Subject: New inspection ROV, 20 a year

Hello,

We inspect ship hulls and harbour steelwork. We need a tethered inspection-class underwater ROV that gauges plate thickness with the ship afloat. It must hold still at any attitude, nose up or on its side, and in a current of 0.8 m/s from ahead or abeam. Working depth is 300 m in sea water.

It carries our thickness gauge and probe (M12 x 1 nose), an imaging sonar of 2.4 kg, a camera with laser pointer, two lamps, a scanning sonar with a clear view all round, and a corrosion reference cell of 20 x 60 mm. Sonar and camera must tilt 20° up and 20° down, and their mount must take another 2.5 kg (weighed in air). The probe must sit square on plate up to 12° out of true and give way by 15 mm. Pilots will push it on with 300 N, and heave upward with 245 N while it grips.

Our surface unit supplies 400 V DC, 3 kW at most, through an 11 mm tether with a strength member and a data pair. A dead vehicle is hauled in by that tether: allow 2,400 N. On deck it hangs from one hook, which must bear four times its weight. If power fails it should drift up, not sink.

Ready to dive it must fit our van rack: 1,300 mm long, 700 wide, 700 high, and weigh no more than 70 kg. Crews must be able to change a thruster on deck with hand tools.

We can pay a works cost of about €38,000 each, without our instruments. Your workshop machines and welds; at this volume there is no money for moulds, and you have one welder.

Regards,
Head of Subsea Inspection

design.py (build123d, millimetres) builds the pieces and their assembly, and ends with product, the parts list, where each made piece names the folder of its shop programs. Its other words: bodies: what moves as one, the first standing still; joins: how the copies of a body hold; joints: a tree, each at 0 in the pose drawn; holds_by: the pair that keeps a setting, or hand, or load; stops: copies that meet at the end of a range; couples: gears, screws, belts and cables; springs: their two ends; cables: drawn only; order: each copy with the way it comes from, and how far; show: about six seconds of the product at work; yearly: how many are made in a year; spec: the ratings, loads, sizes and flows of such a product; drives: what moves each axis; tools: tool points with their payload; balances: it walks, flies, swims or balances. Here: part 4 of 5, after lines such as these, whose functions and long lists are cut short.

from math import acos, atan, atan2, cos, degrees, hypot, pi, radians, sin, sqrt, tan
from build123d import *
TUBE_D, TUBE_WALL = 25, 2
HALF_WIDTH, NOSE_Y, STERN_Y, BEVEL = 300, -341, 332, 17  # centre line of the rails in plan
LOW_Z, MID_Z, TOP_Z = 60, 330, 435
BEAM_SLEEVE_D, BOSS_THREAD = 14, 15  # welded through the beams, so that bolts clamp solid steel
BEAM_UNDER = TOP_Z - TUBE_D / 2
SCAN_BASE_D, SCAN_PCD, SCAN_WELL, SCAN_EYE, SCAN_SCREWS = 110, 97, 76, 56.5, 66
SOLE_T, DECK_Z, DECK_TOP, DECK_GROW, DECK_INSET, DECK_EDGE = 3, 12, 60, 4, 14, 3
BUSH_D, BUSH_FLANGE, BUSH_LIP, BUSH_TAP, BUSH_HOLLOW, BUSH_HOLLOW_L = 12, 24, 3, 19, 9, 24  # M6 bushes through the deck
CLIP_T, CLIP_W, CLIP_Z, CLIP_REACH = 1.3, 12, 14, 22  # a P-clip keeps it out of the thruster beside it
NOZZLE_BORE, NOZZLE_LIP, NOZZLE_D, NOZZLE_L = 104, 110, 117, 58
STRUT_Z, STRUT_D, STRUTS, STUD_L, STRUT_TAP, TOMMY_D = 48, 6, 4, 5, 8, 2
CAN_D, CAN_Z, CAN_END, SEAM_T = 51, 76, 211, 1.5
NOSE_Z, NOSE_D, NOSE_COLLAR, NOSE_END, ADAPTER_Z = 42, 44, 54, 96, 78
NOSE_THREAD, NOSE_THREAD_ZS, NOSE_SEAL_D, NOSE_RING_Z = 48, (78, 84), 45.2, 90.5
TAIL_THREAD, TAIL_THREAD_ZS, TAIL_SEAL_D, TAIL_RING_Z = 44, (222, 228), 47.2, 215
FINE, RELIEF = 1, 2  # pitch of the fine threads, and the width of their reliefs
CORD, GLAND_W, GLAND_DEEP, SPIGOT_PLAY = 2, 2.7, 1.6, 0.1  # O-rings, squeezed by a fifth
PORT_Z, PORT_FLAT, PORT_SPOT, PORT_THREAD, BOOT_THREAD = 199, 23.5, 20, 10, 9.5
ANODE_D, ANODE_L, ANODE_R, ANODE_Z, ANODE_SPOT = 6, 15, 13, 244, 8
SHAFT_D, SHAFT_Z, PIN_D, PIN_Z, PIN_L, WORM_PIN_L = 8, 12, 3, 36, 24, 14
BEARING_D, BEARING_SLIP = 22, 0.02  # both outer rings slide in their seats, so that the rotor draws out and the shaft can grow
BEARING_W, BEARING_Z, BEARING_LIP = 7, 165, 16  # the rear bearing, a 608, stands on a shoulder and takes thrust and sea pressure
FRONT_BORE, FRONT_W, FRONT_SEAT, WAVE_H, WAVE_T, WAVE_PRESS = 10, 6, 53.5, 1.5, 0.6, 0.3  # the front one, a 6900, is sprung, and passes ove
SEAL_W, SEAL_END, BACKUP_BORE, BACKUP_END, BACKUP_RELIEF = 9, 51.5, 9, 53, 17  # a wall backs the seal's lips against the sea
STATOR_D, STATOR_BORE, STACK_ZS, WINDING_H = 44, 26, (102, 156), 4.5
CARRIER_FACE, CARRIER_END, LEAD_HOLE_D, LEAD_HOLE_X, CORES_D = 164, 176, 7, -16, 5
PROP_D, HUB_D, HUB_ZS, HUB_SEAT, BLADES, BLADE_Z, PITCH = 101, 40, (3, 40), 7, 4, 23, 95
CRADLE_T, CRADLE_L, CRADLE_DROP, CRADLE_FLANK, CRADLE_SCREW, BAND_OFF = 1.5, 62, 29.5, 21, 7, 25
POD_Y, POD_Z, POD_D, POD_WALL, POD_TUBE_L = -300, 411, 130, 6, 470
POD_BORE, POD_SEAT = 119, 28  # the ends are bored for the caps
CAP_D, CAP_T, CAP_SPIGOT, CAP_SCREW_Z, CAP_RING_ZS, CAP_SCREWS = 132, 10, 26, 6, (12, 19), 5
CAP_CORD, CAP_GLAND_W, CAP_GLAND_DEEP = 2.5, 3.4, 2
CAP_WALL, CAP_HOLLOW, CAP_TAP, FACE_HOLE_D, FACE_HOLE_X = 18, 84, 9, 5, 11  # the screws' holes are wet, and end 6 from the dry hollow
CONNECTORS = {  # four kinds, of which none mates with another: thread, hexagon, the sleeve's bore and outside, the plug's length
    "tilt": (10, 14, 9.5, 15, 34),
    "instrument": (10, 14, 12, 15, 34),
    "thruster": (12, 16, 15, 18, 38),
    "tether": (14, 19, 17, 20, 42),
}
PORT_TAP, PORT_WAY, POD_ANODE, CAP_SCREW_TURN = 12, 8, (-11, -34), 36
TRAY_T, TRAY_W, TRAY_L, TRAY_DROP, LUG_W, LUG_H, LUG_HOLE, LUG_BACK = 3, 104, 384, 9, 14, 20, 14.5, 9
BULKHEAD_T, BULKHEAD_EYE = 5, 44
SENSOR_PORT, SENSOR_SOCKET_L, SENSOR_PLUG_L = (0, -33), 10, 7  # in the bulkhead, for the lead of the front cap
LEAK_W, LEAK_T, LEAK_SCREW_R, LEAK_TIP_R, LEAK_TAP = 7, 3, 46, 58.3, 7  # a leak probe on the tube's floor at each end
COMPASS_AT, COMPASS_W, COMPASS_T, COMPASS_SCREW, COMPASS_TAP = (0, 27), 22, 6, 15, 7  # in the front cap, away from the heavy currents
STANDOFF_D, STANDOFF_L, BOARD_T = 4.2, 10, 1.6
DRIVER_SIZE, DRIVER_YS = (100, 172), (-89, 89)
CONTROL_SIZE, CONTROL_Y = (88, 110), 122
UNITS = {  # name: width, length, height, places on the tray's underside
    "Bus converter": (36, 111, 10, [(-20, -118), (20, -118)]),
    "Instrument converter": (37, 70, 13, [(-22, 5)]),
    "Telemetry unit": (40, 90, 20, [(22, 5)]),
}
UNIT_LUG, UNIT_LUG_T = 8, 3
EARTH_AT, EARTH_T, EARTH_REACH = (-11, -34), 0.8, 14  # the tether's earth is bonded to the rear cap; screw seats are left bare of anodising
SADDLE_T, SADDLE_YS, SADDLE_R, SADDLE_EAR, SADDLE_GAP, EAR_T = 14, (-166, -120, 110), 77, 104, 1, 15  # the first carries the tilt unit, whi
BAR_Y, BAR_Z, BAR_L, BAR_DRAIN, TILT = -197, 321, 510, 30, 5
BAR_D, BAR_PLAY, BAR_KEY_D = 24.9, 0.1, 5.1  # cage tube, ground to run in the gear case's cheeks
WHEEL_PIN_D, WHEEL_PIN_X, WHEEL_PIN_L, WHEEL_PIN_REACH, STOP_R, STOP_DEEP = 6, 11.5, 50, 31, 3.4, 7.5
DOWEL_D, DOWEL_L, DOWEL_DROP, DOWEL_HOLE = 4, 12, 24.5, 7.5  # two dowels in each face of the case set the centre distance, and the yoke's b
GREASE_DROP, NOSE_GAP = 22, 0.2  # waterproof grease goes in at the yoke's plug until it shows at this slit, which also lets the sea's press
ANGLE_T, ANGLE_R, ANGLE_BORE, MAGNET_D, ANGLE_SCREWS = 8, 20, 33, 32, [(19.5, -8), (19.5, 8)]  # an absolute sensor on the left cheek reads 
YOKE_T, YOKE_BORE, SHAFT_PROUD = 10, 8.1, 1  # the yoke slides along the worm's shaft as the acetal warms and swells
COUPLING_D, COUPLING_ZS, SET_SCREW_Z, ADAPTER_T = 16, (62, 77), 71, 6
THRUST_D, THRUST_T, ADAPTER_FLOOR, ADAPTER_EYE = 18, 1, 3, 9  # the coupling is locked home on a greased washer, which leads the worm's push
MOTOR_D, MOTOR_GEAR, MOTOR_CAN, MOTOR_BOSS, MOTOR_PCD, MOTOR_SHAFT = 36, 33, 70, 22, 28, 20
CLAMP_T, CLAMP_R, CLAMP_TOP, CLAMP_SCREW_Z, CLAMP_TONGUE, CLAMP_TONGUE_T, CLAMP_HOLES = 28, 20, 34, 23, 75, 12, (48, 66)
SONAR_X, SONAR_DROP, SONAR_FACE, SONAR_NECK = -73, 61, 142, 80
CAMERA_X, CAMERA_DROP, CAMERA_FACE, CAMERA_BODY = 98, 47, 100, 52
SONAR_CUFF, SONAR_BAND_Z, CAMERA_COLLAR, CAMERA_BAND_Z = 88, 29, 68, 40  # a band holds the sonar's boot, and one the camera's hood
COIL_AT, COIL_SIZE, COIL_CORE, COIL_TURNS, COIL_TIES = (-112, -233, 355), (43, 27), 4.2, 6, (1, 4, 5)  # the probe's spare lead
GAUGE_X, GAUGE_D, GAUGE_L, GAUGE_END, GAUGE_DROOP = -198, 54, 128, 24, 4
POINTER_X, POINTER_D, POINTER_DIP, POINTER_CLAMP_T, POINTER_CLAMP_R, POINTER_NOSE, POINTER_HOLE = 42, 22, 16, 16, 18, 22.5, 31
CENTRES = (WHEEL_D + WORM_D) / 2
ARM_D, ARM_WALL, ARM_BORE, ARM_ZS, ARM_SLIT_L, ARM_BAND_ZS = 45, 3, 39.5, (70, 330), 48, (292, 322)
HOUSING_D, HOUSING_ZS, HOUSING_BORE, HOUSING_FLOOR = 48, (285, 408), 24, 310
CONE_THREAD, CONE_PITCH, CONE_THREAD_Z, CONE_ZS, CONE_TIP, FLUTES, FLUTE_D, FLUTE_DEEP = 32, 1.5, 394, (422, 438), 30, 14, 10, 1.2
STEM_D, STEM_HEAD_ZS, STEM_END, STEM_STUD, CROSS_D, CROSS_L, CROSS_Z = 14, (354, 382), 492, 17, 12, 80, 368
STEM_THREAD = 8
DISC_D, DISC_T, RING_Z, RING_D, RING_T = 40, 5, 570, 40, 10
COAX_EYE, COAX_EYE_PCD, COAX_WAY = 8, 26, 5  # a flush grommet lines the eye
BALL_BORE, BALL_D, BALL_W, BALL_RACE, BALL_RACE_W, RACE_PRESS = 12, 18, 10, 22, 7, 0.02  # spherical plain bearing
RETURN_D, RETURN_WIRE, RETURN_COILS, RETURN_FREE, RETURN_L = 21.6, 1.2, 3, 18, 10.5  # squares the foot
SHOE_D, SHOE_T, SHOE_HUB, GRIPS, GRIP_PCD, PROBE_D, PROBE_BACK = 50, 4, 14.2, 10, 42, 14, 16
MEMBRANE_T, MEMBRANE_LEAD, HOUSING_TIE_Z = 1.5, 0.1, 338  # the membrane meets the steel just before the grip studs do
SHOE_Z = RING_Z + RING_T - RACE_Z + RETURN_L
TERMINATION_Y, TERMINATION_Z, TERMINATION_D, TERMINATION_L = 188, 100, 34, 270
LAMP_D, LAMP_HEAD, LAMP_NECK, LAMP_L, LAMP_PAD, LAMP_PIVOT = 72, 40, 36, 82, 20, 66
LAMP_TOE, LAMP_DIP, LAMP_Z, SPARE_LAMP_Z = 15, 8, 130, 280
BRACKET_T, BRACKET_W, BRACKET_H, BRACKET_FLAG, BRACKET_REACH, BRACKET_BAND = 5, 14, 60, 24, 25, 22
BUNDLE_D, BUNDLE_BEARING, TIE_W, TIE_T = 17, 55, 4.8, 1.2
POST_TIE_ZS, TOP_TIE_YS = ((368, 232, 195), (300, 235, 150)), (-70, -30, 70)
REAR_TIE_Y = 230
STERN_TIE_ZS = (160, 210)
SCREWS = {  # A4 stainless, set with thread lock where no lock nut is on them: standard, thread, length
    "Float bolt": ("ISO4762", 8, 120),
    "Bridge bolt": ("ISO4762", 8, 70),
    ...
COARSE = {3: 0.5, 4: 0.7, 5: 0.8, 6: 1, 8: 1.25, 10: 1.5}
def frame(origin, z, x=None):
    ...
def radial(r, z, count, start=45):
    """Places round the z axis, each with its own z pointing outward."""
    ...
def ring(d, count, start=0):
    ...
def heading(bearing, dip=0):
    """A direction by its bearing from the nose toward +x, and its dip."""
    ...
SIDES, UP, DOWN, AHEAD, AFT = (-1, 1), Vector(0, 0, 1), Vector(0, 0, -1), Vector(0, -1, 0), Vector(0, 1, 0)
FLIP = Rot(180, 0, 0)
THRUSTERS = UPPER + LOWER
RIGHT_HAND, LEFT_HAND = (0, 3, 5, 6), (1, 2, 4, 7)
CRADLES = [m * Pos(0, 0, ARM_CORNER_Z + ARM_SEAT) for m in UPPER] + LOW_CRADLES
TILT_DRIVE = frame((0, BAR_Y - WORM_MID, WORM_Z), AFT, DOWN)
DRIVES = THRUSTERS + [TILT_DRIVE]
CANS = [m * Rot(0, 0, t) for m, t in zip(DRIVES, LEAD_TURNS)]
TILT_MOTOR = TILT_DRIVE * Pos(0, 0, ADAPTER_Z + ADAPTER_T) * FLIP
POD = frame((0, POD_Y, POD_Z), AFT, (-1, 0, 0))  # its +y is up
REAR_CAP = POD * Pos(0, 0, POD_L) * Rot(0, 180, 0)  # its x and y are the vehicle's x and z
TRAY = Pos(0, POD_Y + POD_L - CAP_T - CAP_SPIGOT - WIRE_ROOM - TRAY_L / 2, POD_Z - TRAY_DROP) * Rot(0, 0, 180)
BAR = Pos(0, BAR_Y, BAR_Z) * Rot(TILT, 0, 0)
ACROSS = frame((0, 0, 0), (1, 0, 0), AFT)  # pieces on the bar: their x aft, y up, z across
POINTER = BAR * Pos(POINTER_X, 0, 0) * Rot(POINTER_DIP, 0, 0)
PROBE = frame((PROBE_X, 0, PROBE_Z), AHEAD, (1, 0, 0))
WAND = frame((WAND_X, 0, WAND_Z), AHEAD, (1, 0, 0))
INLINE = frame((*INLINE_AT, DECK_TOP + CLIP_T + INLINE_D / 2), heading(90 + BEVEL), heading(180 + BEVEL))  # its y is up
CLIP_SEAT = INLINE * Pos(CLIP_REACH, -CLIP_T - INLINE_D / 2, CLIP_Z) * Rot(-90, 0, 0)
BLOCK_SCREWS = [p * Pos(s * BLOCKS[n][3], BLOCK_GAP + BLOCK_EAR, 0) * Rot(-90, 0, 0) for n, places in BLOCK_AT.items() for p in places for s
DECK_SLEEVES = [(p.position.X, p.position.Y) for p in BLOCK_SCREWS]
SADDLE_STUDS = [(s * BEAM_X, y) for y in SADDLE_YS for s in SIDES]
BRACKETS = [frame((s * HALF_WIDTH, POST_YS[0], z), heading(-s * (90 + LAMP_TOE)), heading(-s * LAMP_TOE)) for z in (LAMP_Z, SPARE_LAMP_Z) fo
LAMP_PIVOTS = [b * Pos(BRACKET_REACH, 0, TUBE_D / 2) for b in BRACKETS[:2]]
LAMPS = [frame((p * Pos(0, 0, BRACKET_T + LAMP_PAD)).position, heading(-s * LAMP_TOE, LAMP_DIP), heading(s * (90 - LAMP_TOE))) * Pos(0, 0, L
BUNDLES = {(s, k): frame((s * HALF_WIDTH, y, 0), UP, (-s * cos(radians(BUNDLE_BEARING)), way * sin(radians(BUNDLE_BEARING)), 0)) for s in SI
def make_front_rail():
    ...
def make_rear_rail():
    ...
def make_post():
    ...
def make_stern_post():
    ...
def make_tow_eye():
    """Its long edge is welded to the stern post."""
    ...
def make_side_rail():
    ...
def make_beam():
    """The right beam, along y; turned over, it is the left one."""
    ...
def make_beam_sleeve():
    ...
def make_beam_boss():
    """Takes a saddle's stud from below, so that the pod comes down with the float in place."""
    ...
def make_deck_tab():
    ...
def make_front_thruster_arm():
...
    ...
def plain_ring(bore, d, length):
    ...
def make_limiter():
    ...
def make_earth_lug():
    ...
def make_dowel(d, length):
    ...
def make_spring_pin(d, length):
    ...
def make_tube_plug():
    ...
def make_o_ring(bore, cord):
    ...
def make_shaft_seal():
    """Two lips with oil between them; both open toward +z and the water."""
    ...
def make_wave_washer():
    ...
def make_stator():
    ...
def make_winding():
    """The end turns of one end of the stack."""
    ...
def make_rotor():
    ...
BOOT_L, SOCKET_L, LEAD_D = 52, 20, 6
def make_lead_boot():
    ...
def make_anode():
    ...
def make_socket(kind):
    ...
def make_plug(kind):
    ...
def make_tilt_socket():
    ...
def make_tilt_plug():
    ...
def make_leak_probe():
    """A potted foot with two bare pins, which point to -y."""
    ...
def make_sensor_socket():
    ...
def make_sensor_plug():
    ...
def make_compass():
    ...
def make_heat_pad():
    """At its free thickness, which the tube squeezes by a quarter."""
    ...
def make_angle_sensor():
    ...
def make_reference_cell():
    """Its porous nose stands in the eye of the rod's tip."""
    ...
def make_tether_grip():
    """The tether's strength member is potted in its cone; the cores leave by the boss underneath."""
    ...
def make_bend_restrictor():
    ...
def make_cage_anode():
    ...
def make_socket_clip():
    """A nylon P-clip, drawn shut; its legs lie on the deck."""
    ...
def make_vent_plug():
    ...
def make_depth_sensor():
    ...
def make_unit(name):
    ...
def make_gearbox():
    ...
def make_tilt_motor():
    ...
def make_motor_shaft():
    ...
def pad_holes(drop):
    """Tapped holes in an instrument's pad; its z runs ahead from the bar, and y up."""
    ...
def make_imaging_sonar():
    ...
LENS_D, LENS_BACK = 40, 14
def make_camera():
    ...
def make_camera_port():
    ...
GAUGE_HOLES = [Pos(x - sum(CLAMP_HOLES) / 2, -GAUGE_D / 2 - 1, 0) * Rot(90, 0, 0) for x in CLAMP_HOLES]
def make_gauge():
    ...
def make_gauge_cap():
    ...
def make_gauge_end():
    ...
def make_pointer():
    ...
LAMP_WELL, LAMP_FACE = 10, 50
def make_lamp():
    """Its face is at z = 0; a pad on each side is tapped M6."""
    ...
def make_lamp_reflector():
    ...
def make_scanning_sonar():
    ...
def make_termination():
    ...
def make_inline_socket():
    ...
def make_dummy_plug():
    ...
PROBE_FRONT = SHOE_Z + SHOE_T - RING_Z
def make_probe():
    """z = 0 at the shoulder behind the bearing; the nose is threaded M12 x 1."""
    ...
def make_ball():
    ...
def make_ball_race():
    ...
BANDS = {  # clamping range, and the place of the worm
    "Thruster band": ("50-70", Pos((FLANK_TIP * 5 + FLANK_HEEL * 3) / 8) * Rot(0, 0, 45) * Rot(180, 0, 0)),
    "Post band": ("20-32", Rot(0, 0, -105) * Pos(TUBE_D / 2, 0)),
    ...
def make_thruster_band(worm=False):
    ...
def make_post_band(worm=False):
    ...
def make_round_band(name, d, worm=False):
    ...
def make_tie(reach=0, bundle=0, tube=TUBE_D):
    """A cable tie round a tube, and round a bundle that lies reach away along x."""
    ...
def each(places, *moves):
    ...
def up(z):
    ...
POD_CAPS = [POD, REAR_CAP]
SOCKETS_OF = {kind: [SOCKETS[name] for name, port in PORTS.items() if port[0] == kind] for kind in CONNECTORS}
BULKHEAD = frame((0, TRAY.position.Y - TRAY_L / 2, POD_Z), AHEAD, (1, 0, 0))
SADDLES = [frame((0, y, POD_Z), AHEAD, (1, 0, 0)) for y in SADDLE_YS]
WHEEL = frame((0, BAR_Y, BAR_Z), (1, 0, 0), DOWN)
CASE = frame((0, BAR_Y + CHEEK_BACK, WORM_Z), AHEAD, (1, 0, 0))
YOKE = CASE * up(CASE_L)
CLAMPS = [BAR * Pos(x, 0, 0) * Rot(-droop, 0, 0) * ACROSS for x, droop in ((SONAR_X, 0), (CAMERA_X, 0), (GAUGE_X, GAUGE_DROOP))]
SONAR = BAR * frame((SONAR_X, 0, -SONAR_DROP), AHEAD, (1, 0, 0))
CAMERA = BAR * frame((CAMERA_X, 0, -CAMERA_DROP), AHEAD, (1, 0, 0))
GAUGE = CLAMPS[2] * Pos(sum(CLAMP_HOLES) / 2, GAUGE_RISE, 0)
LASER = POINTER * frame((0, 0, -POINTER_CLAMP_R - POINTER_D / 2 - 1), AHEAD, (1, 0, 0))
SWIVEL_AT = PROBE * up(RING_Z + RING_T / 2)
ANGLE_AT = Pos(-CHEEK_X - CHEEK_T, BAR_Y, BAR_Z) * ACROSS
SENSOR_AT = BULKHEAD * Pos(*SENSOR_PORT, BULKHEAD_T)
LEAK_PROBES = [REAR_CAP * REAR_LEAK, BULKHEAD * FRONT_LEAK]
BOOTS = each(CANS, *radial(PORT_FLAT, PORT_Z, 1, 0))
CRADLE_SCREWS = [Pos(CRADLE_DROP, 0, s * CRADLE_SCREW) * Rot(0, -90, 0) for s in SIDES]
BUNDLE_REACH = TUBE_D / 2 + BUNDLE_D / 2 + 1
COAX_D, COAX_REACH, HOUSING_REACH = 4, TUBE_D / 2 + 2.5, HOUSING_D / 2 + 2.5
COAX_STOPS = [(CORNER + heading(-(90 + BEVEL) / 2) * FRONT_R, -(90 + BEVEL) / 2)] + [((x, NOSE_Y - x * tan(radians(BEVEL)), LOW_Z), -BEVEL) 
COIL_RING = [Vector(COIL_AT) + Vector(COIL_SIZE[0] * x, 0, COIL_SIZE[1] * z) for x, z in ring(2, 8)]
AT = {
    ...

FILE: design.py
    "Block screw": BLOCK_SCREWS,
    "Deck sleeve": [Pos(x, y, DECK_Z) for x, y in DECK_SLEEVES],
    "Block bolt": [Pos(x, y, DECK_Z - BUSH_LIP) * FLIP for x, y in DECK_SLEEVES],
    "Cradle": CRADLES,
    "Cradle liner": each(CRADLES, *[radial(CAN_D / 2, 0, 1, s * 45)[0] for s in SIDES]),
    "Upper cradle screw": each(CRADLES[:4], *CRADLE_SCREWS),
    "Lower cradle screw": each(CRADLES[4:], *CRADLE_SCREWS),
    "Thruster band": [c * up(s * BAND_OFF) * Rot(0 if k % 2 else 180, 0, 0) for k, c in enumerate(CRADLES) for s in SIDES],
    "Nozzle": THRUSTERS,
    "Nozzle strut": each(THRUSTERS, *STRUT_SEATS),
    "Nozzle screw": each(THRUSTERS, *radial(NOZZLE_D / 2, STRUT_Z, STRUTS)),
    "Motor nose": DRIVES,
    "Motor can": CANS,
    "Seam ring": each(DRIVES, up(CAN_END)),
    "Tail cap": DRIVES,
    "Anode": each(DRIVES, Pos(ANODE_R, 0, ANODE_Z)) + [REAR_CAP * Pos(*POD_ANODE, 0) * FLIP, PROBE * ARM_ANODE],
    "Lead boot": BOOTS,
    "Nose O-ring": each(DRIVES, up(NOSE_RING_Z + GLAND_W / 2)),
    "Tail O-ring": each(DRIVES, up(TAIL_RING_Z + GLAND_W / 2)),
    "Shaft seal": each(DRIVES, up(SEAL_END) * FLIP),
    **{f"Front bearing {half} ring": each(THRUSTERS, up(FRONT_Z)) + [TILT_DRIVE * up(FRONT_SEAT)] for half in ("outer", "inner")},
    **{f"Bearing {half} ring": each(THRUSTERS, up(BEARING_Z)) for half in ("outer", "inner")},
    "Wave washer": each(THRUSTERS, up(FRONT_SEAT)),
    "Bearing carrier": CANS[:8],
    "Lead grommet": each(CANS[:8], Pos(LEAD_HOLE_X, 0, CARRIER_FACE)),
    "Stator": THRUSTERS,
    "Winding": each(THRUSTERS, up(STACK_ZS[0]) * FLIP, up(STACK_ZS[1])),
    "Rotor": THRUSTERS,
    "Propeller shaft": THRUSTERS,
    "Drive pin": each(THRUSTERS, *radial(-PIN_L / 2, PIN_Z, 1, 0)),
    "Right propeller": [THRUSTERS[k] for k in RIGHT_HAND],
    "Left propeller": [THRUSTERS[k] for k in LEFT_HAND],
    "Propeller screw": each(THRUSTERS, up(HUB_SEAT) * FLIP),
    "Pod tube": [POD * up(CAP_T)],
    "Front cap": [POD],
    "Rear cap": [REAR_CAP],
    "Cap O-ring": each(POD_CAPS, *[up(CAP_T + z + CAP_GLAND_W / 2) for z in CAP_RING_ZS]),
    "Cap screw": each(POD_CAPS, *radial(POD_D / 2, CAP_T + CAP_SCREW_Z, CAP_SCREWS, CAP_SCREW_TURN)),
    "Depth sensor": [POD * up(CAP_WALL)],
    "Compass": [POD * Pos(*COMPASS_AT, CAP_WALL)],
    "Compass screw": [POD * p * up(UNIT_LUG_T) for p in COMPASS_HOLES],
    "Sensor socket": [SENSOR_AT],
    "Sensor plug": [SENSOR_AT * up(SENSOR_SOCKET_L)],
    "Leak probe": LEAK_PROBES,
    "Leak probe screw": each(LEAK_PROBES, up(LEAK_T)),
    "Tilt socket": SOCKETS_OF["tilt"],
    "Tilt plug": each(SOCKETS_OF["tilt"], up(SOCKET_L)),
    "Bulkhead socket": SOCKETS_OF["instrument"],
    "Lead plug": each(SOCKETS_OF["instrument"], up(SOCKET_L)),
    "Thruster socket": SOCKETS_OF["thruster"],
    "Thruster plug": each(SOCKETS_OF["thruster"], up(SOCKET_L)),
    "Tether socket": SOCKETS_OF["tether"],
    "Tether plug": each(SOCKETS_OF["tether"], up(SOCKET_L)),
    "Vent plug": [REAR_CAP * FLIP],
    "Tray": [TRAY],
    "Tray screw": [REAR_CAP * Pos(x, y, CAP_L + TRAY_T) for x, y in LUGS],
    "Heat rail": each([TRAY], *SINKS),
    "Heat pad": each([TRAY], *SINKS),
    "Heat rail screw": each([TRAY], *SINK_HOLES),
    "Tray bulkhead": [BULKHEAD],
    "Bulkhead screw": [BULKHEAD * Pos(x, y, -TRAY_T) * FLIP for x, y in LUGS],
    "Standoff": [TRAY * Pos(x, y, 0) for x, y in TOP_STANDOFFS] + [TRAY * Pos(x, y, TRAY_T) * FLIP for x, y in LOW_STANDOFFS],
    "Driver board": [TRAY * Pos(0, y, STANDOFF_L) for y in DRIVER_YS],
    "Control board": [TRAY * Pos(0, CONTROL_Y, TRAY_T - STANDOFF_L) * FLIP],
    "Board screw": [TRAY * Pos(x, y, STANDOFF_L + BOARD_T) for x, y in TOP_STANDOFFS] + [TRAY * Pos(x, y, TRAY_T - STANDOFF_L - BOARD_T) * FLIP for x, y in LOW_STANDOFFS],
    **{name: [TRAY * Pos(x, y, 0) * FLIP for x, y in unit[3]] for name, unit in UNITS.items()},
    "Unit screw": [TRAY * Pos(x, y, -UNIT_LUG_T) * FLIP for x, y in UNIT_SCREWS],
    **{f"Earth {name}": [REAR_CAP * Pos(*EARTH_AT, CAP_L + k * EARTH_T) * Rot(0, 0, 90)] for k, name in enumerate(("lock washer", "lug", "screw"))},
    "Upper saddle": each(SADDLES, Rot(0, 0, 180)),
    "Lower saddle": SADDLES[1:],
    "Tilt carrier": SADDLES[:1],
    "Saddle stud": [Pos(x, y, BEAM_UNDER + BOSS_THREAD) for x, y in SADDLE_STUDS],
    "Saddle washer": [Pos(x, y, POD_Z - SADDLE_GAP - EAR_T) * FLIP for x, y in SADDLE_STUDS],
    "Saddle nut": [Pos(x, y, POD_Z - SADDLE_GAP - EAR_T - 1.6) * FLIP for x, y in SADDLE_STUDS],
    "Pinch screw": [SADDLES[0] * PINCH_AT],
    "Tilt bar": [WHEEL],
    "Bar plug": each([WHEEL], up(BAR_L / 2), FLIP * up(BAR_L / 2)),
    "Worm wheel": [WHEEL],
    "Wheel pin": [WHEEL * WHEEL_PIN * up(WHEEL_PIN_REACH - WHEEL_PIN_L)],
    "Gear case": [CASE],
    "Case dowel": [CASE * p * up(-DOWEL_L / 2) for p in CASE_DOWELS],
    "Cheek screw": [YOKE * Pos(x, y, YOKE_T) for x, y in YOKE_HOLES],
    "Grease plug": [YOKE * Pos(0, CENTRES - GREASE_DROP, YOKE_T)],
    "Angle sensor": [ANGLE_AT],
    "Angle magnet": [ANGLE_AT * up(0.5 - ANGLE_T)],
    "Angle sensor screw": [ANGLE_AT * Pos(x, y, -ANGLE_T) * FLIP for x, y in ANGLE_SCREWS],
    "Worm": [TILT_DRIVE],
    "Worm pin": each([TILT_DRIVE], *radial(-WORM_PIN_L / 2, PIN_Z, 1, 0)),
    "Worm shaft": [TILT_DRIVE],
    "Worm yoke": [YOKE],
    "Thrust washer": [TILT_DRIVE * up(ADAPTER_Z - THRUST_T)],
    "Coupling screw": each([TILT_DRIVE], *radial(SHAFT_D / 2 - 1 + 6, SET_SCREW_Z, 1, 0)),
    "Motor adapter": [TILT_DRIVE * up(ADAPTER_Z)],
    "Adapter screw": [TILT_DRIVE * Pos(x, y, ADAPTER_Z) * FLIP for x, y in ring(MOTOR_PCD, 4, 45)],
    "Tilt gearbox": [TILT_MOTOR],
    "Tilt motor": [TILT_MOTOR],
    "Tilt motor shaft": [TILT_MOTOR],
    "Instrument clamp": CLAMPS,
    "Clamp screw": each(CLAMPS, CLAMP_SCREW),
    "Shear screw": each(CLAMPS[:2], CLAMP_KEY),
    "Instrument screw": each(CLAMPS[:2], *[Pos(x, CLAMP_TONGUE_T - CLAMP_R, 0) * Rot(-90, 0, 0) for x in CLAMP_HOLES]) + each(CLAMPS[2:], *[Pos(x, -CLAMP_R, 0) * Rot(90, 0, 0) for x in CLAMP_HOLES]),
    "Imaging sonar": [SONAR],
    "Sonar band": [SONAR * up(SONAR_BAND_Z)],
    "Camera": [CAMERA],
    "Camera band": [CAMERA * up(CAMERA_BAND_Z)],
    "Camera port": [CAMERA * up(CAMERA_FACE - LENS_BACK)],
    "Gauge": [GAUGE],
    "Gauge cap": [GAUGE * FLIP * up(GAUGE_L / 2 - GAUGE_END)],
    "Gauge end": [GAUGE * up(GAUGE_L / 2 - GAUGE_END)],
    "Pointer clamp": [POINTER * ACROSS],
    "Pointer set screw": [POINTER * ACROSS * Pos(-POINTER_NOSE, 0, 0) * Rot(0, -90, 0)],
    "Pointer screw": [POINTER * ACROSS * Pos(-POINTER_HOLE, 6 - POINTER_CLAMP_R, 0) * Rot(-90, 0, 0)],
    "Laser pointer": [LASER],
    "Lamp bracket": each(BRACKETS, up(TUBE_D / 2)),
    "Post band": [frame(b.position + UP * k * BRACKET_BAND, UP * -s, heading(-s * (90 + LAMP_TOE))) for b, s in zip(BRACKETS, SIDES * 2) for k in SIDES],
    "Lamp": LAMPS,
    "Lamp reflector": each(LAMPS, up(-LAMP_WELL)),
    "Lamp screw": each(LAMP_PIVOTS, FLIP),
    "Arm tube": [PROBE],
    "Arm band": [PROBE * up(z) for z in ARM_BAND_ZS],
    "Plunger housing": [PROBE],
    "Nose cone": [PROBE],
    "Plunger spring": [PROBE * up(HOUSING_FLOOR)],
    "Stem": [PROBE],
    "Cross pin": each([PROBE], *radial(-CROSS_L / 2, CROSS_Z, 1, 0)),
    "Cross pin screw": each([PROBE], *radial(CROSS_D / 2 + SCREWS["Cross pin screw"][2], CROSS_Z, 1, -90)),
    "Probe disc": [PROBE * up(STEM_END)],
    "Stem nut": [PROBE * up(STEM_END + DISC_T)],
    "Coax grommet": [PROBE * Pos(*COAX_EYE_AT, STEM_END)],
    "Probe rod": [PROBE * Pos(x, y, STEM_END) for x, y in ROD_AT],
    "Gimbal ring": [PROBE * up(RING_Z)],
    "Gimbal race": [SWIVEL_AT],
    "Gimbal ball": [SWIVEL_AT],
    "Return spring": [PROBE * up(SHOE_Z - RETURN_L)],
    "Probe": [PROBE * up(RING_Z)],
    "Probe membrane": [PROBE * up(SHOE_Z + SHOE_T)],
    "Probe foot": [PROBE * up(SHOE_Z)],
    "Grip stud": [PROBE * Pos(x, y, SHOE_Z + SHOE_T + MEMBRANE_T - MEMBRANE_LEAD) * FLIP * up(SCREWS["Grip stud"][2]) for x, y in ring(GRIP_PCD, GRIPS)],
    "Rod tube": [WAND],
    "Rod tip": [WAND],
    "Reference cell": [WAND],
    "Tether termination": [frame((0, TERMINATION_Y, TERMINATION_Z), (1, 0, 0), AFT)],
    "Spare socket": [INLINE],
    "Dummy plug": [INLINE],
    "Socket clip": [INLINE * up(CLIP_Z)],
    "Clip screw": [CLIP_SEAT * up(2 * CLIP_T)],
    "Post tie": [BUNDLES[s, k] * up(z) for k in (0, 1) for s in SIDES for z in POST_TIE_ZS[k]] + [Pos(0, STERN_Y, z) for z in STERN_TIE_ZS],
    "Top tie": [frame((s * HALF_WIDTH, y, TOP_Z), AFT, heading(-s * 90, 60)) for y in TOP_TIE_YS for s in SIDES],
    "Coax tie": [frame(at, heading(90 + out), UP - heading(out) * 0.6) for at, out in COAX_STOPS],
    "Housing tie": [PROBE * up(HOUSING_TIE_Z) * Rot(0, 0, 130)],
    "Coil tie": [frame((COIL_RING[k] + COIL_RING[k + 1]) / 2, COIL_RING[k + 1] - COIL_RING[k], AHEAD) for k in COIL_TIES],
    "Rail tie": [frame((s * HALF_WIDTH, y, LOW_Z), AFT, (s, 0, 2)) for s in SIDES for y in (110, 225)] + [frame((s * HALF_WIDTH, REAR_TIE_Y, TOP_Z), AFT, heading(-s * 90, 60)) for s in SIDES],
    "Bar tie": [BAR * frame((x, 0, 0), (1, 0, 0), UP) for x in (-245, -165, 185)],
}
AT.update({f"{name} worm": AT[name] for name in BANDS})


def put(name, piece):
    return [place * piece for place in AT[name]]


if __name__ == "__main__":
    assembly = Compound(children=[
        *put("Front rail", make_front_rail()),  # Front rail
        *put("Rear rail", make_rear_rail()),  # Rear rail
        *put("Post", make_post()),  # Post
        *put("Stern post", make_stern_post()),  # Stern post
        *put("Tow eye", make_tow_eye()),  # Tow eye
        *put("Side rail", make_side_rail()),  # Side rail
        *put("Beam", make_beam()),  # Beam
        *put("Beam sleeve", make_beam_sleeve()),  # Beam sleeve
        *put("Beam boss", make_beam_boss()),  # Beam boss
        *put("Deck tab", make_deck_tab()),  # Deck tab
        *put("Anode tab", make_deck_tab()),  # Anode tab
        *put("Front thruster arm", make_front_thruster_arm()),  # Front thruster arm
        *put("Thruster arm", make_thruster_arm()),  # Thruster arm
        *put("Float", make_float()),  # Float
        *put("Float sleeve", make_float_sleeve()),  # Float sleeve
        *put("Insert", make_insert()),  # Insert
        *put("Float plate", make_float_plate()),  # Float plate
        *put("Deck plate", make_deck_plate()),  # Deck plate
        *put("Top cover", make_top_cover()),  # Top cover
        *put("Scanner base", make_scanner_base()),  # Scanner base
        *put("Lifting hoop", make_lifting_hoop()),  # Lifting hoop
        *put("Hoop sleeve", make_hoop_sleeve()),  # Hoop sleeve
        *put("Lift bridge", make_lift_bridge()),  # Lift bridge
        *put("Bridge pillar", make_bridge_pillar()),  # Bridge pillar
        *put("Deck", make_deck()),  # Deck
        *put("Deck bush", make_deck_bush()),  # Deck bush
        *put("Deck sleeve", make_deck_sleeve()),  # Deck sleeve
        *put("Sole", make_sole()),  # Sole
        *put("Trim weight", make_trim_weight()),  # Trim weight
        *put("Bumper", make_bumper()),  # Bumper
        *put("Spare saddle", make_spare_saddle()),  # Spare saddle
        *put("Thruster stand", make_thruster_stand()),  # Thruster stand
        *put("Arm block", make_arm_block()),  # Arm block
        *put("Arm cap", make_arm_cap()),  # Arm cap
        *put("Rod block", make_rod_block()),  # Rod block
        *put("Rod cap", make_rod_cap()),  # Rod cap
        *put("Tether block", make_tether_block()),  # Tether block
        *put("Tether cap", make_tether_cap()),  # Tether cap
        *put("Cradle", make_cradle()),  # Cradle
        *put("Cradle liner", make_cradle_liner()),  # Cradle liner
        *put("Nozzle", make_nozzle()),  # Nozzle
        *put("Nozzle strut", make_nozzle_strut()),  # Nozzle strut
        *put("Motor nose", make_motor_nose()),  # Motor nose
        *put("Motor can", make_motor_can()),  # Motor can
        *put("Seam ring", make_seam_ring()),  # Seam ring
        *put("Tail cap", make_tail_cap()),  # Tail cap
        *put("Bearing carrier", make_bearing_carrier()),  # Bearing carrier
        *put("Propeller shaft", make_propeller_shaft()),  # Propeller shaft
        *put("Right propeller", make_right_propeller()),  # Right propeller
        *put("Left propeller", make_left_propeller()),  # Left propeller
        *put("Pod tube", make_pod_tube()),  # Pod tube
        *put("Front cap", make_front_cap()),  # Front cap
        *put("Rear cap", make_rear_cap()),  # Rear cap
        *put("Tray", make_tray()),  # Tray
        *put("Heat rail", make_heat_rail()),  # Heat rail
        *put("Tray bulkhead", make_tray_bulkhead()),  # Tray bulkhead
        *put("Driver board", make_driver_board()),  # Driver board
        *put("Control board", make_control_board()),  # Control board
        *put("Upper saddle", make_upper_saddle()),  # Upper saddle
        *put("Lower saddle", make_lower_saddle()),  # Lower saddle
        *put("Tilt carrier", make_tilt_carrier()),  # Tilt carrier
        *put("Tilt bar", make_tilt_bar()),  # Tilt bar
        *put("Worm wheel", make_worm_wheel()),  # Worm wheel
        *put("Gear case", make_gear_case()),  # Gear case
        *put("Worm", make_worm()),  # Worm
        *put("Worm shaft", make_worm_shaft()),  # Worm shaft
        *put("Worm yoke", make_worm_yoke()),  # Worm yoke
        *put("Motor adapter", make_motor_adapter()),  # Motor adapter
        *put("Instrument clamp", make_instrument_clamp()),  # Instrument clamp
        *put("Pointer clamp", make_pointer_clamp()),  # Pointer clamp
        *put("Lamp bracket", make_lamp_bracket()),  # Lamp bracket
        *put("Arm tube", make_arm_tube()),  # Arm tube
        *put("Plunger housing", make_plunger_housing()),  # Plunger housing
        *put("Nose cone", make_nose_cone()),  # Nose cone
        *put("Plunger spring", make_plunger_spring()),  # Plunger spring
        *put("Stem", make_stem()),  # Stem
        *put("Probe disc", make_probe_disc()),  # Probe disc
        *put("Probe rod", make_probe_rod()),  # Probe rod
        *put("Gimbal ring", make_gimbal_ring()),  # Gimbal ring
        *put("Return spring", make_return_spring()),  # Return spring
        *put("Probe foot", make_probe_foot()),  # Probe foot
        *put("Rod tube", make_rod_tube()),  # Rod tube
        *put("Rod tip", make_rod_tip()),  # Rod tip
        *put("Scanning sonar", make_scanning_sonar()),  # Scanning sonar
        *put("Thruster band", make_thruster_band()),  # Thruster band
        *put("Thruster band worm", make_thruster_band(worm=True)),  # Thruster band worm
        *put("Anode", make_anode()),  # Anode
        *put("Cage anode", make_cage_anode()),  # Cage anode
        *put("Lead boot", make_lead_boot()),  # Lead boot
        *put("Lead grommet", plain_ring(CORES_D, LEAD_HOLE_D, CARRIER_END - CARRIER_FACE)),  # Lead grommet
        *put("Coax grommet", plain_ring(COAX_WAY, COAX_EYE, DISC_T)),  # Coax grommet
        *put("Nose O-ring", make_o_ring(NOSE_SEAL_D - 2 * GLAND_DEEP, CORD)),  # Nose O-ring
        *put("Tail O-ring", make_o_ring(TAIL_SEAL_D - 2 * GLAND_DEEP, CORD)),  # Tail O-ring
        *put("Cap O-ring", make_o_ring(POD_BORE - 2 * CAP_GLAND_DEEP, CAP_CORD)),  # Cap O-ring
        *put("Shaft seal", make_shaft_seal()),  # Shaft seal
        *put("Bearing outer ring", plain_ring(13, BEARING_D, BEARING_W)),  # Bearing outer ring
        *put("Bearing inner ring", plain_ring(SHAFT_D, 12.5, BEARING_W)),  # Bearing inner ring
        *put("Front bearing outer ring", plain_ring(14.3, BEARING_D, FRONT_W)),  # Front bearing outer ring
        *put("Front bearing inner ring", plain_ring(FRONT_BORE, 13.8, FRONT_W)),  # Front bearing inner ring
        *put("Wave washer", make_wave_washer()),  # Wave washer
        *put("Stator", make_stator()),  # Stator
        *put("Winding", make_winding()),  # Winding
        *put("Rotor", make_rotor()),  # Rotor
        *put("Drive pin", make_dowel(PIN_D, PIN_L)),  # Drive pin
        *put("Wheel pin", make_spring_pin(WHEEL_PIN_D, WHEEL_PIN_L)),  # Wheel pin
        *put("Worm pin", make_spring_pin(PIN_D, WORM_PIN_L)),  # Worm pin
        *put("Case dowel", make_dowel(DOWEL_D, DOWEL_L)),  # Case dowel
        *put("Angle sensor", make_angle_sensor()),  # Angle sensor
        *put("Angle magnet", plain_ring(TUBE_D, MAGNET_D, ANGLE_T - 1)),  # Angle magnet
        *put("Bar plug", make_tube_plug()),  # Bar plug
        *put("Cross pin", make_dowel(CROSS_D, CROSS_L)),  # Cross pin
        *put("Depth sensor", make_depth_sensor()),  # Depth sensor
        *put("Compass", make_compass()),  # Compass
        *put("Sensor socket", make_sensor_socket()),  # Sensor socket
        *put("Sensor plug", make_sensor_plug()),  # Sensor plug
        *put("Leak probe", make_leak_probe()),  # Leak probe
        *put("Heat pad", make_heat_pad()),  # Heat pad
        *put("Bulkhead socket", make_socket("instrument")),  # Bulkhead socket
        *put("Lead plug", make_plug("instrument")),  # Lead plug
        *put("Tilt socket", make_tilt_socket()),  # Tilt socket
        *put("Tilt plug", make_tilt_plug()),  # Tilt plug
        *put("Thruster socket", make_socket("thruster")),  # Thruster socket
        *put("Thruster plug", make_plug("thruster")),  # Thruster plug
        *put("Tether socket", make_socket("tether")),  # Tether socket
        *put("Tether plug", make_plug("tether")),  # Tether plug
        *put("Vent plug", make_vent_plug()),  # Vent plug
        *put("Standoff", plain_ring(3, STANDOFF_D, STANDOFF_L)),  # Standoff
        *put("Bus converter", make_unit("Bus converter")),  # Bus converter
        *put("Instrument converter", make_unit("Instrument converter")),  # Instrument converter
        *put("Telemetry unit", make_unit("Telemetry unit")),  # Telemetry unit
        *put("Tilt gearbox", make_gearbox()),  # Tilt gearbox
        *put("Tilt motor", make_tilt_motor()),  # Tilt motor
        *put("Tilt motor shaft", make_motor_shaft()),  # Tilt motor shaft
        *put("Imaging sonar", make_imaging_sonar()),  # Imaging sonar
        *put("Camera", make_camera()),  # Camera
        *put("Camera port", make_camera_port()),  # Camera port
        *put("Gauge", make_gauge()),  # Gauge

        *put("Gauge cap", make_gauge_cap()),  # Gauge cap
        *put("Gauge end", make_gauge_end()),  # Gauge end
        *put("Laser pointer", make_pointer()),  # Laser pointer
        *put("Post band", make_post_band()),  # Post band
        *put("Post band worm", make_post_band(worm=True)),  # Post band worm
        *put("Arm band", make_round_band("Arm band", ARM_D)),  # Arm band
        *put("Arm band worm", make_round_band("Arm band", ARM_D, worm=True)),  # Arm band worm
        *put("Sonar band", make_round_band("Sonar band", SONAR_CUFF)),  # Sonar band
        *put("Sonar band worm", make_round_band("Sonar band", SONAR_CUFF, worm=True)),  # Sonar band worm
        *put("Camera band", make_round_band("Camera band", CAMERA_COLLAR)),  # Camera band
        *put("Camera band worm", make_round_band("Camera band", CAMERA_COLLAR, worm=True)),  # Camera band worm
        *put("Lamp", make_lamp()),  # Lamp
        *put("Lamp reflector", make_lamp_reflector()),  # Lamp reflector
        *put("Gimbal race", make_ball_race()),  # Gimbal race
        *put("Gimbal ball", make_ball()),  # Gimbal ball
        *put("Probe", make_probe()),  # Probe
        *put("Probe membrane", turned((0, 0), (BALL_BORE, 0), (BALL_BORE, MEMBRANE_T), (0, MEMBRANE_T))),  # Probe membrane
        *put("Reference cell", make_reference_cell()),  # Reference cell
        *put("Tether grip", make_tether_grip()),  # Tether grip
        *put("Bend restrictor", make_bend_restrictor()),  # Bend restrictor
        *put("Tether termination", make_termination()),  # Tether termination
        *put("Spare socket", make_inline_socket()),  # Spare socket
        *put("Dummy plug", make_dummy_plug()),  # Dummy plug
        *put("Socket clip", make_socket_clip()),  # Socket clip
        *put("Post tie", make_tie(BUNDLE_REACH, BUNDLE_D)),  # Post tie
        *put("Top tie", make_tie(BUNDLE_REACH, BUNDLE_D)),  # Top tie
        *put("Coax tie", make_tie(COAX_REACH, COAX_D + 0.6)),  # Coax tie
        *put("Housing tie", make_tie(HOUSING_REACH, COAX_D + 0.6, HOUSING_D)),  # Housing tie
        *put("Coil tie", make_tie(tube=2 * COIL_CORE + COAX_D + 0.6)),  # Coil tie
        *put("Rail tie", make_tie()),  # Rail tie
        *put("Bar tie", make_tie(tube=BAR_D)),  # Bar tie
        *put("Float nut", make_nut(8, lock=True)),  # Float nut
        *put("Float washer", plain_ring(8.4, 16, 1.6)),  # Float washer
        *put("Thrust washer", plain_ring(SHAFT_D + 0.1, THRUST_D, THRUST_T)),  # Thrust washer
        *put("Hoop washer", plain_ring(10.5, 20, 2)),  # Hoop washer
        *put("Hoop nut", make_nut(10)),  # Hoop nut
        *put("Hoop lock nut", make_nut(10, lock=True)),  # Hoop lock nut
        *put("Trim stud", make_set_screw(6, 30)),  # Trim stud
        *put("Trim washer", plain_ring(6.4, 18, 1.6)),  # Trim washer
        *put("Earth lock washer", plain_ring(4.3, 8, EARTH_T)),  # Earth lock washer
        *put("Earth lug", make_earth_lug()),  # Earth lug
        *put("Trim nut", make_nut(6)),  # Trim nut
        *put("Saddle washer", plain_ring(6.4, 12, 1.6)),  # Saddle washer
        *put("Screw sleeve", make_limiter()),  # Screw sleeve
        *put("Saddle nut", make_nut(6, lock=True)),  # Saddle nut
        *put("Stem nut", make_nut(STEM_THREAD, lock=True)),  # Stem nut
        *put("Tow nut", make_nut(8, lock=True)),  # Tow nut
        *put("Anode nut", make_nut(6, lock=True)),  # Anode nut
        *put("Shear screw", make_set_screw(5, 10)),  # Shear screw
        *put("Float bolt", make_screw("Float bolt")),  # Float bolt
        *put("Bridge bolt", make_screw("Bridge bolt")),  # Bridge bolt
        *put("Plate screw", make_screw("Plate screw")),  # Plate screw
        *put("Lid screw", make_screw("Lid screw")),  # Lid screw
        *put("Base screw", make_screw("Base screw")),  # Base screw
        *put("Scanner screw", make_screw("Scanner screw")),  # Scanner screw
        *put("Deck screw", make_screw("Deck screw")),  # Deck screw
        *put("Block bolt", make_screw("Block bolt")),  # Block bolt
        *put("Block screw", make_screw("Block screw")),  # Block screw
        *put("Upper cradle screw", make_screw("Upper cradle screw")),  # Upper cradle screw
        *put("Lower cradle screw", make_screw("Lower cradle screw")),  # Lower cradle screw
        *put("Nozzle screw", make_screw("Nozzle screw")),  # Nozzle screw
        *put("Propeller screw", make_screw("Propeller screw")),  # Propeller screw
        *put("Cap screw", make_screw("Cap screw")),  # Cap screw
        *put("Tray screw", make_screw("Tray screw")),  # Tray screw
        *put("Bulkhead screw", make_screw("Bulkhead screw")),  # Bulkhead screw
        *put("Board screw", make_screw("Board screw")),  # Board screw
        *put("Unit screw", make_screw("Unit screw")),  # Unit screw
        *put("Earth screw", make_screw("Earth screw")),  # Earth screw
        *put("Heat rail screw", make_screw("Heat rail screw")),  # Heat rail screw
        *put("Saddle stud", make_screw("Saddle stud")),  # Saddle stud
        *put("Pinch screw", make_screw("Pinch screw")),  # Pinch screw
        *put("Cheek screw", make_screw("Cheek screw")),  # Cheek screw
        *put("Grease plug", make_screw("Grease plug")),  # Grease plug
        *put("Coupling screw", make_screw("Coupling screw")),  # Coupling screw
        *put("Adapter screw", make_screw("Adapter screw")),  # Adapter screw
        *put("Clamp screw", make_screw("Clamp screw")),  # Clamp screw
        *put("Instrument screw", make_screw("Instrument screw")),  # Instrument screw
        *put("Pointer set screw", make_screw("Pointer set screw")),  # Pointer set screw
        *put("Pointer screw", make_screw("Pointer screw")),  # Pointer screw
        *put("Lamp screw", make_screw("Lamp screw")),  # Lamp screw
        *put("Cross pin screw", make_screw("Cross pin screw")),  # Cross pin screw
        *put("Angle sensor screw", make_screw("Angle sensor screw")),  # Angle sensor screw
        *put("Compass screw", make_screw("Compass screw")),  # Compass screw
        *put("Leak probe screw", make_screw("Leak probe screw")),  # Leak probe screw
        *put("Tow bolt", make_screw("Tow bolt")),  # Tow bolt
        *put("Anode bolt", make_screw("Anode bolt")),  # Anode bolt
        *put("Clip screw", make_screw("Clip screw")),  # Clip screw
        *put("Grip stud", make_screw("Grip stud")),  # Grip stud
    ])


# ======== The product
STEEL, ALLOY, ACETAL = "stainless steel 316", "aluminium 6061-T6", "acetal (POM)"
BRIGHT, ANODISED, BLACK = "polished stainless steel", "#1d1d20 anodised aluminium", "black plastic"


def copies(name, *numbers):
    """The names of a piece's copies: all, or those with these numbers."""
    return [f"{name}-{k}" for k in numbers or range(1, len(AT[name]) + 1)]


def span(name, first, last):
    return copies(name, *range(first, last + 1))


def xyz(place):
    return [round(v, 3) for v in getattr(place, "position", place)]


def way(place, x=0, y=0, z=1):
    return [round(v, 5) for v in ((place * Pos(x, y, z)).position - place.position).normalized()]


def thread(male, d, pitch, start, end):
    return {"male": male, "d": d, "pitch": pitch, "from": xyz(start), "to": xyz(end)}


def nut_thread(place, d, deep, pitch=None):
    return thread(False, d, pitch or COARSE[d], place, place * up(-deep))


def axial(male, d, pitch, a, b):
    return thread(male, d, pitch, (0, 0, a), (0, 0, b))


def made(material, finish, *names):
    return {n: {"folder": n.lower().replace(" ", "_"), "material": material, "finish": finish} for n in names}


def bought(name, finish, grams=None, material=STEEL, **more):
    return {"bought": name, "finish": finish, "material": material, **({"grams": grams} if grams else {}), **more}


def hose_clamp(name):
    """The thrusters' are sleeved, so that no steel touches their aluminium."""
    return f"worm-drive hose clamp {BANDS[name][0]} x 9, A4" + (", with PVC sleeve" if name == "Thruster band" else "")


TIES = ("Post tie", "Top tie", "Coax tie", "Housing tie", "Coil tie", "Rail tie", "Bar tie")
MOTOR = "frameless brushless motor 44 x 54, 48 V, 330 W, 1.05 N m at 3000 rpm, 8 A, Hall sensors"
GEAR_MOTOR = "tilt gear motor, 36 across, planetary, 24 V, 200 rpm, 1.5 N m, 1.8 A, with flying leads"
LAMP = "subsea LED lamp 24 V 30 W, 500 m"
VIDEO = "subsea colour camera 24 V 4 W, 500 m"
THICKNESS = "subsea ultrasonic thickness gauge 24 V 3.6 W, RS-422, 500 m"
TRANSDUCER = "ultrasonic probe 2.25 MHz with membrane, M12 x 1 nose"
SPHERICAL = "spherical plain bearing 12 x 22 x 10, stainless, 15 deg"
ANGLE = "subsea absolute angle sensor with ring magnet for a 25 mm shaft, potted, 5 V, 0.1 deg"
GRIP = "tether grip with potted strength member, fork end and bend restrictor, for 11 mm tether, 12 kN"
WET_MATE = {"tilt": "M10 x 1, small ribbed shell, 5 pins, 60 V 5 A", "instrument": "M10 x 1, 8 pins, 60 V 5 A", "thruster": "M12 x 1, 3 pins of 20 A and 5 for signals, 60 V", "tether": "M14 x 1, 6 pins, 600 V 15 A"}
pieces = {
    **made(STEEL, BRIGHT, "Front rail", "Rear rail", "Post", "Stern post", "Tow eye", "Side rail", "Beam", "Beam sleeve", "Beam boss", "Deck tab", "Front thruster arm", "Thruster arm", "Lifting hoop", "Lift bridge", "Tilt bar", "Rod tube", "Rod tip"),
    "Anode tab": {"folder": "deck_tab", "material": STEEL, "finish": BRIGHT},
    **made(STEEL, "stainless steel", "Bridge pillar", "Hoop sleeve", "Insert", "Deck bush", "Cradle", "Nozzle strut", "Seam ring", "Propeller shaft", "Worm", "Worm shaft", "Lamp bracket", "Stem", "Probe disc", "Probe rod", "Gimbal ring"),
    **made(STEEL, "dark grey stainless steel", "Trim weight", "Deck plate", "Probe foot"),
    **made("foam", "#f2cf0a paint", "Float", "Deck"),  # rigid closed-cell PVC foam of 0.3 g/cm3, for 300 m and more
    **made(ALLOY, ANODISED, "Motor nose", "Motor can", "Tail cap", "Tilt carrier", "Arm tube"),
    **made(ALLOY, "#a9a39d anodised aluminium", "Pod tube", "Front cap", "Rear cap"),
    **made(ALLOY, "aluminium", "Bearing carrier", "Motor adapter", "Heat rail", "Tray bulkhead"),
    **made("aluminium 5052-H32", "aluminium", "Tray"),
    **made(ACETAL, BLACK, "Scanner base", "Float plate", "Deck sleeve", "Bumper", "Spare saddle", "Thruster stand", "Arm block", "Arm cap", "Rod block", "Rod cap", "Tether block", "Tether cap", "Nozzle", "Upper saddle", "Lower saddle", "Gear case", "Worm yoke", "Instrument clamp", "Pointer clamp", "Plunger housing", "Nose cone"),
    **made(ACETAL, "#f2cf0a plastic", "Float sleeve"),
    **made(ACETAL, "dark grey plastic", "Top cover"),
    **made("resin", "#a8202a plastic", "Right propeller", "Left propeller"),
    **made("phosphor bronze", "bronze", "Worm wheel"),
    **made("rubber EPDM", "black rubber", "Sole", "Cradle liner"),
    **made("stainless steel 304", "stainless steel", "Plunger spring", "Return spring"),
    **made("FR4", "green", "Driver board", "Control board"),
    **{name: bought(f"{standard} M{d}x{length}", "stainless steel") for name, (standard, d, length) in SCREWS.items()},
    **{name: bought(size, "stainless steel") for name, size in {
        "Float nut": "ISO7040 M8", "Hoop washer": "ISO7089 M10", "Hoop nut": "ISO4032 M10", "Hoop lock nut": "ISO7040 M10", "Trim stud": "ISO4026 M6x30", "Trim nut": "ISO4032 M6",
        "Saddle washer": "ISO7089 M6", "Saddle nut": "ISO7040 M6", "Stem nut": f"ISO7040 M{STEM_THREAD}", "Drive pin": f"ISO2338 {PIN_D}x{PIN_L}", "Float washer": "ISO7089 M8",
        "Cross pin": f"ISO2338 {CROSS_D}x{CROSS_L}", "Standoff": f"STANDOFF M3x{STANDOFF_L}",
        "Tow nut": "ISO7040 M8", "Anode nut": "ISO7040 M6", "Case dowel": f"ISO2338 {DOWEL_D}x{DOWEL_L}"}.items()},
    **{f"{name} {half} ring": bought(size, "bright steel", material="bearing steel 100Cr6")  # hardened; the shaft seals keep the sea from them
       for name, size in (("Bearing", "BEARING 608"), ("Front bearing", "BEARING 6900")) for half in ("outer", "inner")},
    "Wheel pin": bought(f"slotted spring pin ISO 8752 {WHEEL_PIN_D} x {WHEEL_PIN_L}, heavy duty, stainless", "stainless steel"),
    "Worm pin": bought(f"slotted spring pin ISO 8752 {PIN_D} x {WORM_PIN_L}, heavy duty, stainless", "stainless steel"),
    "Shear screw": bought("ISO4026 M5x10", "white plastic", material="pa66"),
    "Angle sensor": bought(ANGLE, BLACK, 14, "polyurethane"),
    "Angle magnet": bought(ANGLE, "#38383c plastic", 8, "bonded ferrite"),
    "Thrust washer": bought(f"plain bearing thrust washer {SHAFT_D} x {THRUST_D} x {THRUST_T}, self-lubricating polymer", "grey plastic", 0.3, "pa66"),
    "Bar plug": bought("tube end plug or cap, plug for tube dia. 25 x 1-2.5", BLACK, 2.9, "polyethylene"),
    "Lead grommet": bought("rubber sleeve grommet 7 x 5 x 12", "black rubber", 0.2, "silicone"),
    "Coax grommet": bought("slit rubber sleeve grommet 8 x 5 x 5", "black rubber", 0.2, "silicone"),
    "Screw sleeve": bought("headed compression limiter for M6, 9 x 6, head 12 x 1.5, A4", "stainless steel", 2.4),
    "Earth lock washer": bought("serrated lock washer DIN 6798 M4, A4", "stainless steel"),
    "Earth lug": bought("crimp ring terminal M4, 1.5 mm2", "tin", material="copper"),
    "Trim washer": bought("large washer 6.4 x 18 x 1.6, A4", "stainless steel", 3),
    "Nose O-ring": bought("ORING 42x2", "black rubber", material="rubber NBR"),
    "Tail O-ring": bought("ORING 44x2", "black rubber", material="rubber NBR"),
    "Cap O-ring": bought("ORING 115x2.5", "black rubber", material="rubber NBR"),
    "Shaft seal": bought("rotary shaft seal 8 x 22 x 9, for 50 bar, FKM with two PTFE lips and oil between them", "black rubber", 7, "rubber FKM"),
    "Wave washer": bought("nested wave spring washer for bearing 6900, 21.6 x 17, two turns of 0.3, 2.8 free, 120 N at 1.5, 17-7 PH", "bright steel", 0.7, "spring steel", flexible=True),
    "Stator": bought(MOTOR, "steel", 385, "laminated silicon steel and copper"),
    "Winding": bought(MOTOR, "copper", 16, "copper, potted"),
    "Rotor": bought(MOTOR, "nickel", 160, "steel ring with neodymium magnets"),
    "Anode": bought("pencil anode 6 x 15, M3 stud", "#e8e6df zinc", 3, "zinc", threads=[axial(True, 3, 0.5, 0, 1 - STUD_L)]),
    "Cage anode": bought("disc anode 45 x 20 for an M6 bolt", "#b9bcbf zinc", material="zinc"),
    "Lead boot": bought("cable penetrator M10 x 1 with face seal and moulded boot, for 6 mm cable, 500 m", "black rubber", 28, threads=[axial(True, PORT_THREAD, FINE, 0, -BOOT_THREAD)]),
    **{name: bought(f"wet-mate bulkhead socket with face seal, keyed, {WET_MATE[kind]}", "stainless steel", grams, threads=[axial(True, CONNECTORS[kind][0], FINE, 0, -10)])
       for name, kind, grams in (("Tilt socket", "tilt", 21), ("Bulkhead socket", "instrument", 24), ("Thruster socket", "thruster", 34), ("Tether socket", "tether", 46))},
    **{name: bought(f"wet-mate plug with locking sleeve and moulded strain relief, keyed, for socket {WET_MATE[kind]}", "black rubber", grams, "acetal (POM)")
       for name, kind, grams in (("Tilt plug", "tilt", 12), ("Lead plug", "instrument", 12), ("Thruster plug", "thruster", 18), ("Tether plug", "tether", 24))},
    "Sensor socket": bought("M8 sensor socket, 4 pins, keyed, with M10 x 1 panel thread and flying leads", "nickel", 6, "brass", threads=[axial(True, PORT_THREAD, FINE, 0, -BULKHEAD_T)]),
    "Sensor plug": bought("M8 sensor plug, 4 pins, keyed", BLACK, 3, "polyurethane"),
    "Leak probe": bought("leak probe with two gold-plated pins, potted, for an M3 screw, with flying leads", BLACK, 1, "polyurethane"),
    "Vent plug": bought("vacuum test plug M10 x 1 with face seal", "stainless steel", 15, threads=[axial(True, PORT_THREAD, FINE, 0, -10)]),
    "Depth sensor": bought("pressure sensor 0 to 60 bar, 3.3 V, I2C, 24 bit, resolves 1 mbar, M10 x 1 with face seal", "stainless steel", 35, threads=[axial(True, PORT_THREAD, FINE, 0, -7)]),
    "Compass": bought("three-axis compass module, potted, 3.3 V, I2C", BLACK, 6, "polyurethane"),
    "Heat pad": bought("thermal gap pad 118 x 30 x 2.5, 5 W/(m K), self-adhesive, with a slip film on its face", "grey rubber", 26, "silicone rubber"),
    "Bus converter": bought("isolated bus converter 400 V to 48 V, 1750 W, with fuse and thermal cut-out", ANODISED, 150, "aluminium"),
    "Instrument converter": bought("isolated DC converter 400 V to 24 V, 200 W, with fuse", ANODISED, 90, "aluminium"),
    "Telemetry unit": bought("tether modem and video encoder 24 V 5 W", "aluminium", 95, "aluminium"),
    "Tilt gearbox": bought(GEAR_MOTOR, "steel", 152, "steel and zinc", threads=[nut_thread(Pos(x, y, 0), 3, 7) for x, y in ring(MOTOR_PCD, 4, 45)]),
    "Tilt motor": bought(GEAR_MOTOR, "grey zinc steel", 290, "zinc steel"),
    "Tilt motor shaft": bought(GEAR_MOTOR, "steel", 11, "steel C45"),
    "Imaging sonar": bought("multibeam imaging sonar 900 kHz, 24 V 20 W, 1000 m", "#26262a plastic", 2400, "aluminium and polyurethane", threads=[nut_thread(p, 5, 10) for p in pad_holes(SONAR_DROP)]),
    "Camera": bought(VIDEO, ANODISED, 620, "aluminium", threads=[nut_thread(p, 5, 10) for p in pad_holes(CAMERA_DROP)]),
    "Camera port": bought(VIDEO, "#10141c glass", 18, "glass"),
    "Gauge": bought(THICKNESS, "stainless steel", 400, threads=[nut_thread(p, 5, 10) for p in GAUGE_HOLES]),
    "Gauge cap": bought(THICKNESS, "#d9701a plastic", 70, "acetal (POM)"),
    "Gauge end": bought(THICKNESS, "#d9701a plastic", 75, "acetal (POM)"),
    "Laser pointer": bought("subsea laser pointer 24 V 1 W, 500 m", "stainless steel", 150, threads=[nut_thread(Pos(0, POINTER_D / 2 + 1, POINTER_HOLE) * Rot(-90, 0, 0), 4, 8)]),
    "Scanning sonar": bought("scanning sonar 700 kHz, 24 V 4 W, 750 m", BLACK, 330, "aluminium and polyurethane", threads=[nut_thread(Pos(x, y, 0), 4, 7) for x, y in ring(SCAN_SCREWS, 2, 90)]),
    "Lamp": bought(LAMP, ANODISED, 400, "aluminium", threads=[nut_thread(p, 6, 12) for p in radial(LAMP_PAD, -LAMP_PIVOT, 2, 0)]),
    "Lamp reflector": bought(LAMP, "#e6e6e0 plastic", 8, "PC"),
    "Probe": bought(TRANSDUCER, BLACK, 25, threads=[axial(True, BALL_BORE, FINE, BALL_W, PROBE_FRONT)]),
    "Probe membrane": bought(TRANSDUCER, "#b5a516 plastic", 0.2, "TPU"),
    "Reference cell": bought("silver chloride reference cell 20 x 60 for corrosion potential, 500 m", "#d8d8d2 plastic", 35, "PVC"),
    "Tether grip": bought(GRIP, "stainless steel", 330),
    "Bend restrictor": bought(GRIP, "black rubber", 45, "polyurethane"),
    "Gimbal race": bought(SPHERICAL, "stainless steel", 9),
    "Gimbal ball": bought(SPHERICAL, "stainless steel", 8),
    "Tether termination": bought("potted tether termination 400 V 10 A with data pair and structure core", BLACK, 380, "polyurethane"),
    "Spare socket": bought("wet-mate inline socket 24 V with dummy plug", "#55585c plastic", 35, "polyurethane"),
    "Dummy plug": bought("wet-mate inline socket 24 V with dummy plug", "#4db3d6 plastic", 5, "polyurethane"),
    "Socket clip": bought("P-clip 26 x 12, black nylon, for M5", BLACK, 2, "pa66", flexible=True),
    **{name: bought(hose_clamp(name), "#38383c stainless steel" if name == "Thruster band" else "stainless steel", flexible=True) for name in BANDS},
    **{f"{name} worm": bought(hose_clamp(name), "stainless steel") for name in BANDS},
    **{name: bought("cable tie, 4.8 wide, black nylon, cut flush", BLACK, 1.2, "pa66") for name in TIES},
}
for name, planned in {  # where two made pieces screw together
    "Motor nose": [axial(True, NOSE_THREAD, FINE, *NOSE_THREAD_ZS), *[nut_thread(p, 4, STRUT_SEAT_TAP) for p in STRUT_SEATS]],
    "Motor can": [axial(False, NOSE_THREAD, FINE, CAN_Z, NOSE_THREAD_ZS[1] + 0.5), axial(True, TAIL_THREAD, FINE, *TAIL_THREAD_ZS)],
    "Tail cap": [axial(False, TAIL_THREAD, FINE, TAIL_THREAD_ZS[0] - 1.5, TAIL_THREAD_ZS[1] + 0.5)],
    "Nozzle strut": [axial(True, 4, 0.7, -STUD_L, -1.54)],
    "Plunger housing": [axial(True, CONE_THREAD, CONE_PITCH, CONE_THREAD_Z + 3, HOUSING_ZS[1])],
    "Nose cone": [axial(False, CONE_THREAD, CONE_PITCH, CONE_THREAD_Z, HOUSING_ZS[1] + 0.5)],
}.items():
    pieces[name]["threads"] = planned

THRUSTER_NAMES = [f"{level} {end} {side} propeller" for level in ("upper", "lower") for end in ("front", "rear") for side in ("left", "right")]
PROPELLER = {k: f"{hand} propeller-{n + 1}" for hand, ks in (("Right", RIGHT_HAND), ("Left", LEFT_HAND)) for n, k in enumerate(ks)}

bodies = {"frame": ["Front rail-1"]}
for k, name in enumerate(THRUSTER_NAMES, 1):
    bodies[name] = [PROPELLER[k - 1], *[f"{p}-{k}" for p in ("Propeller shaft", "Rotor", "Drive pin", "Propeller screw", "Front bearing inner ring", "Bearing inner ring")]]
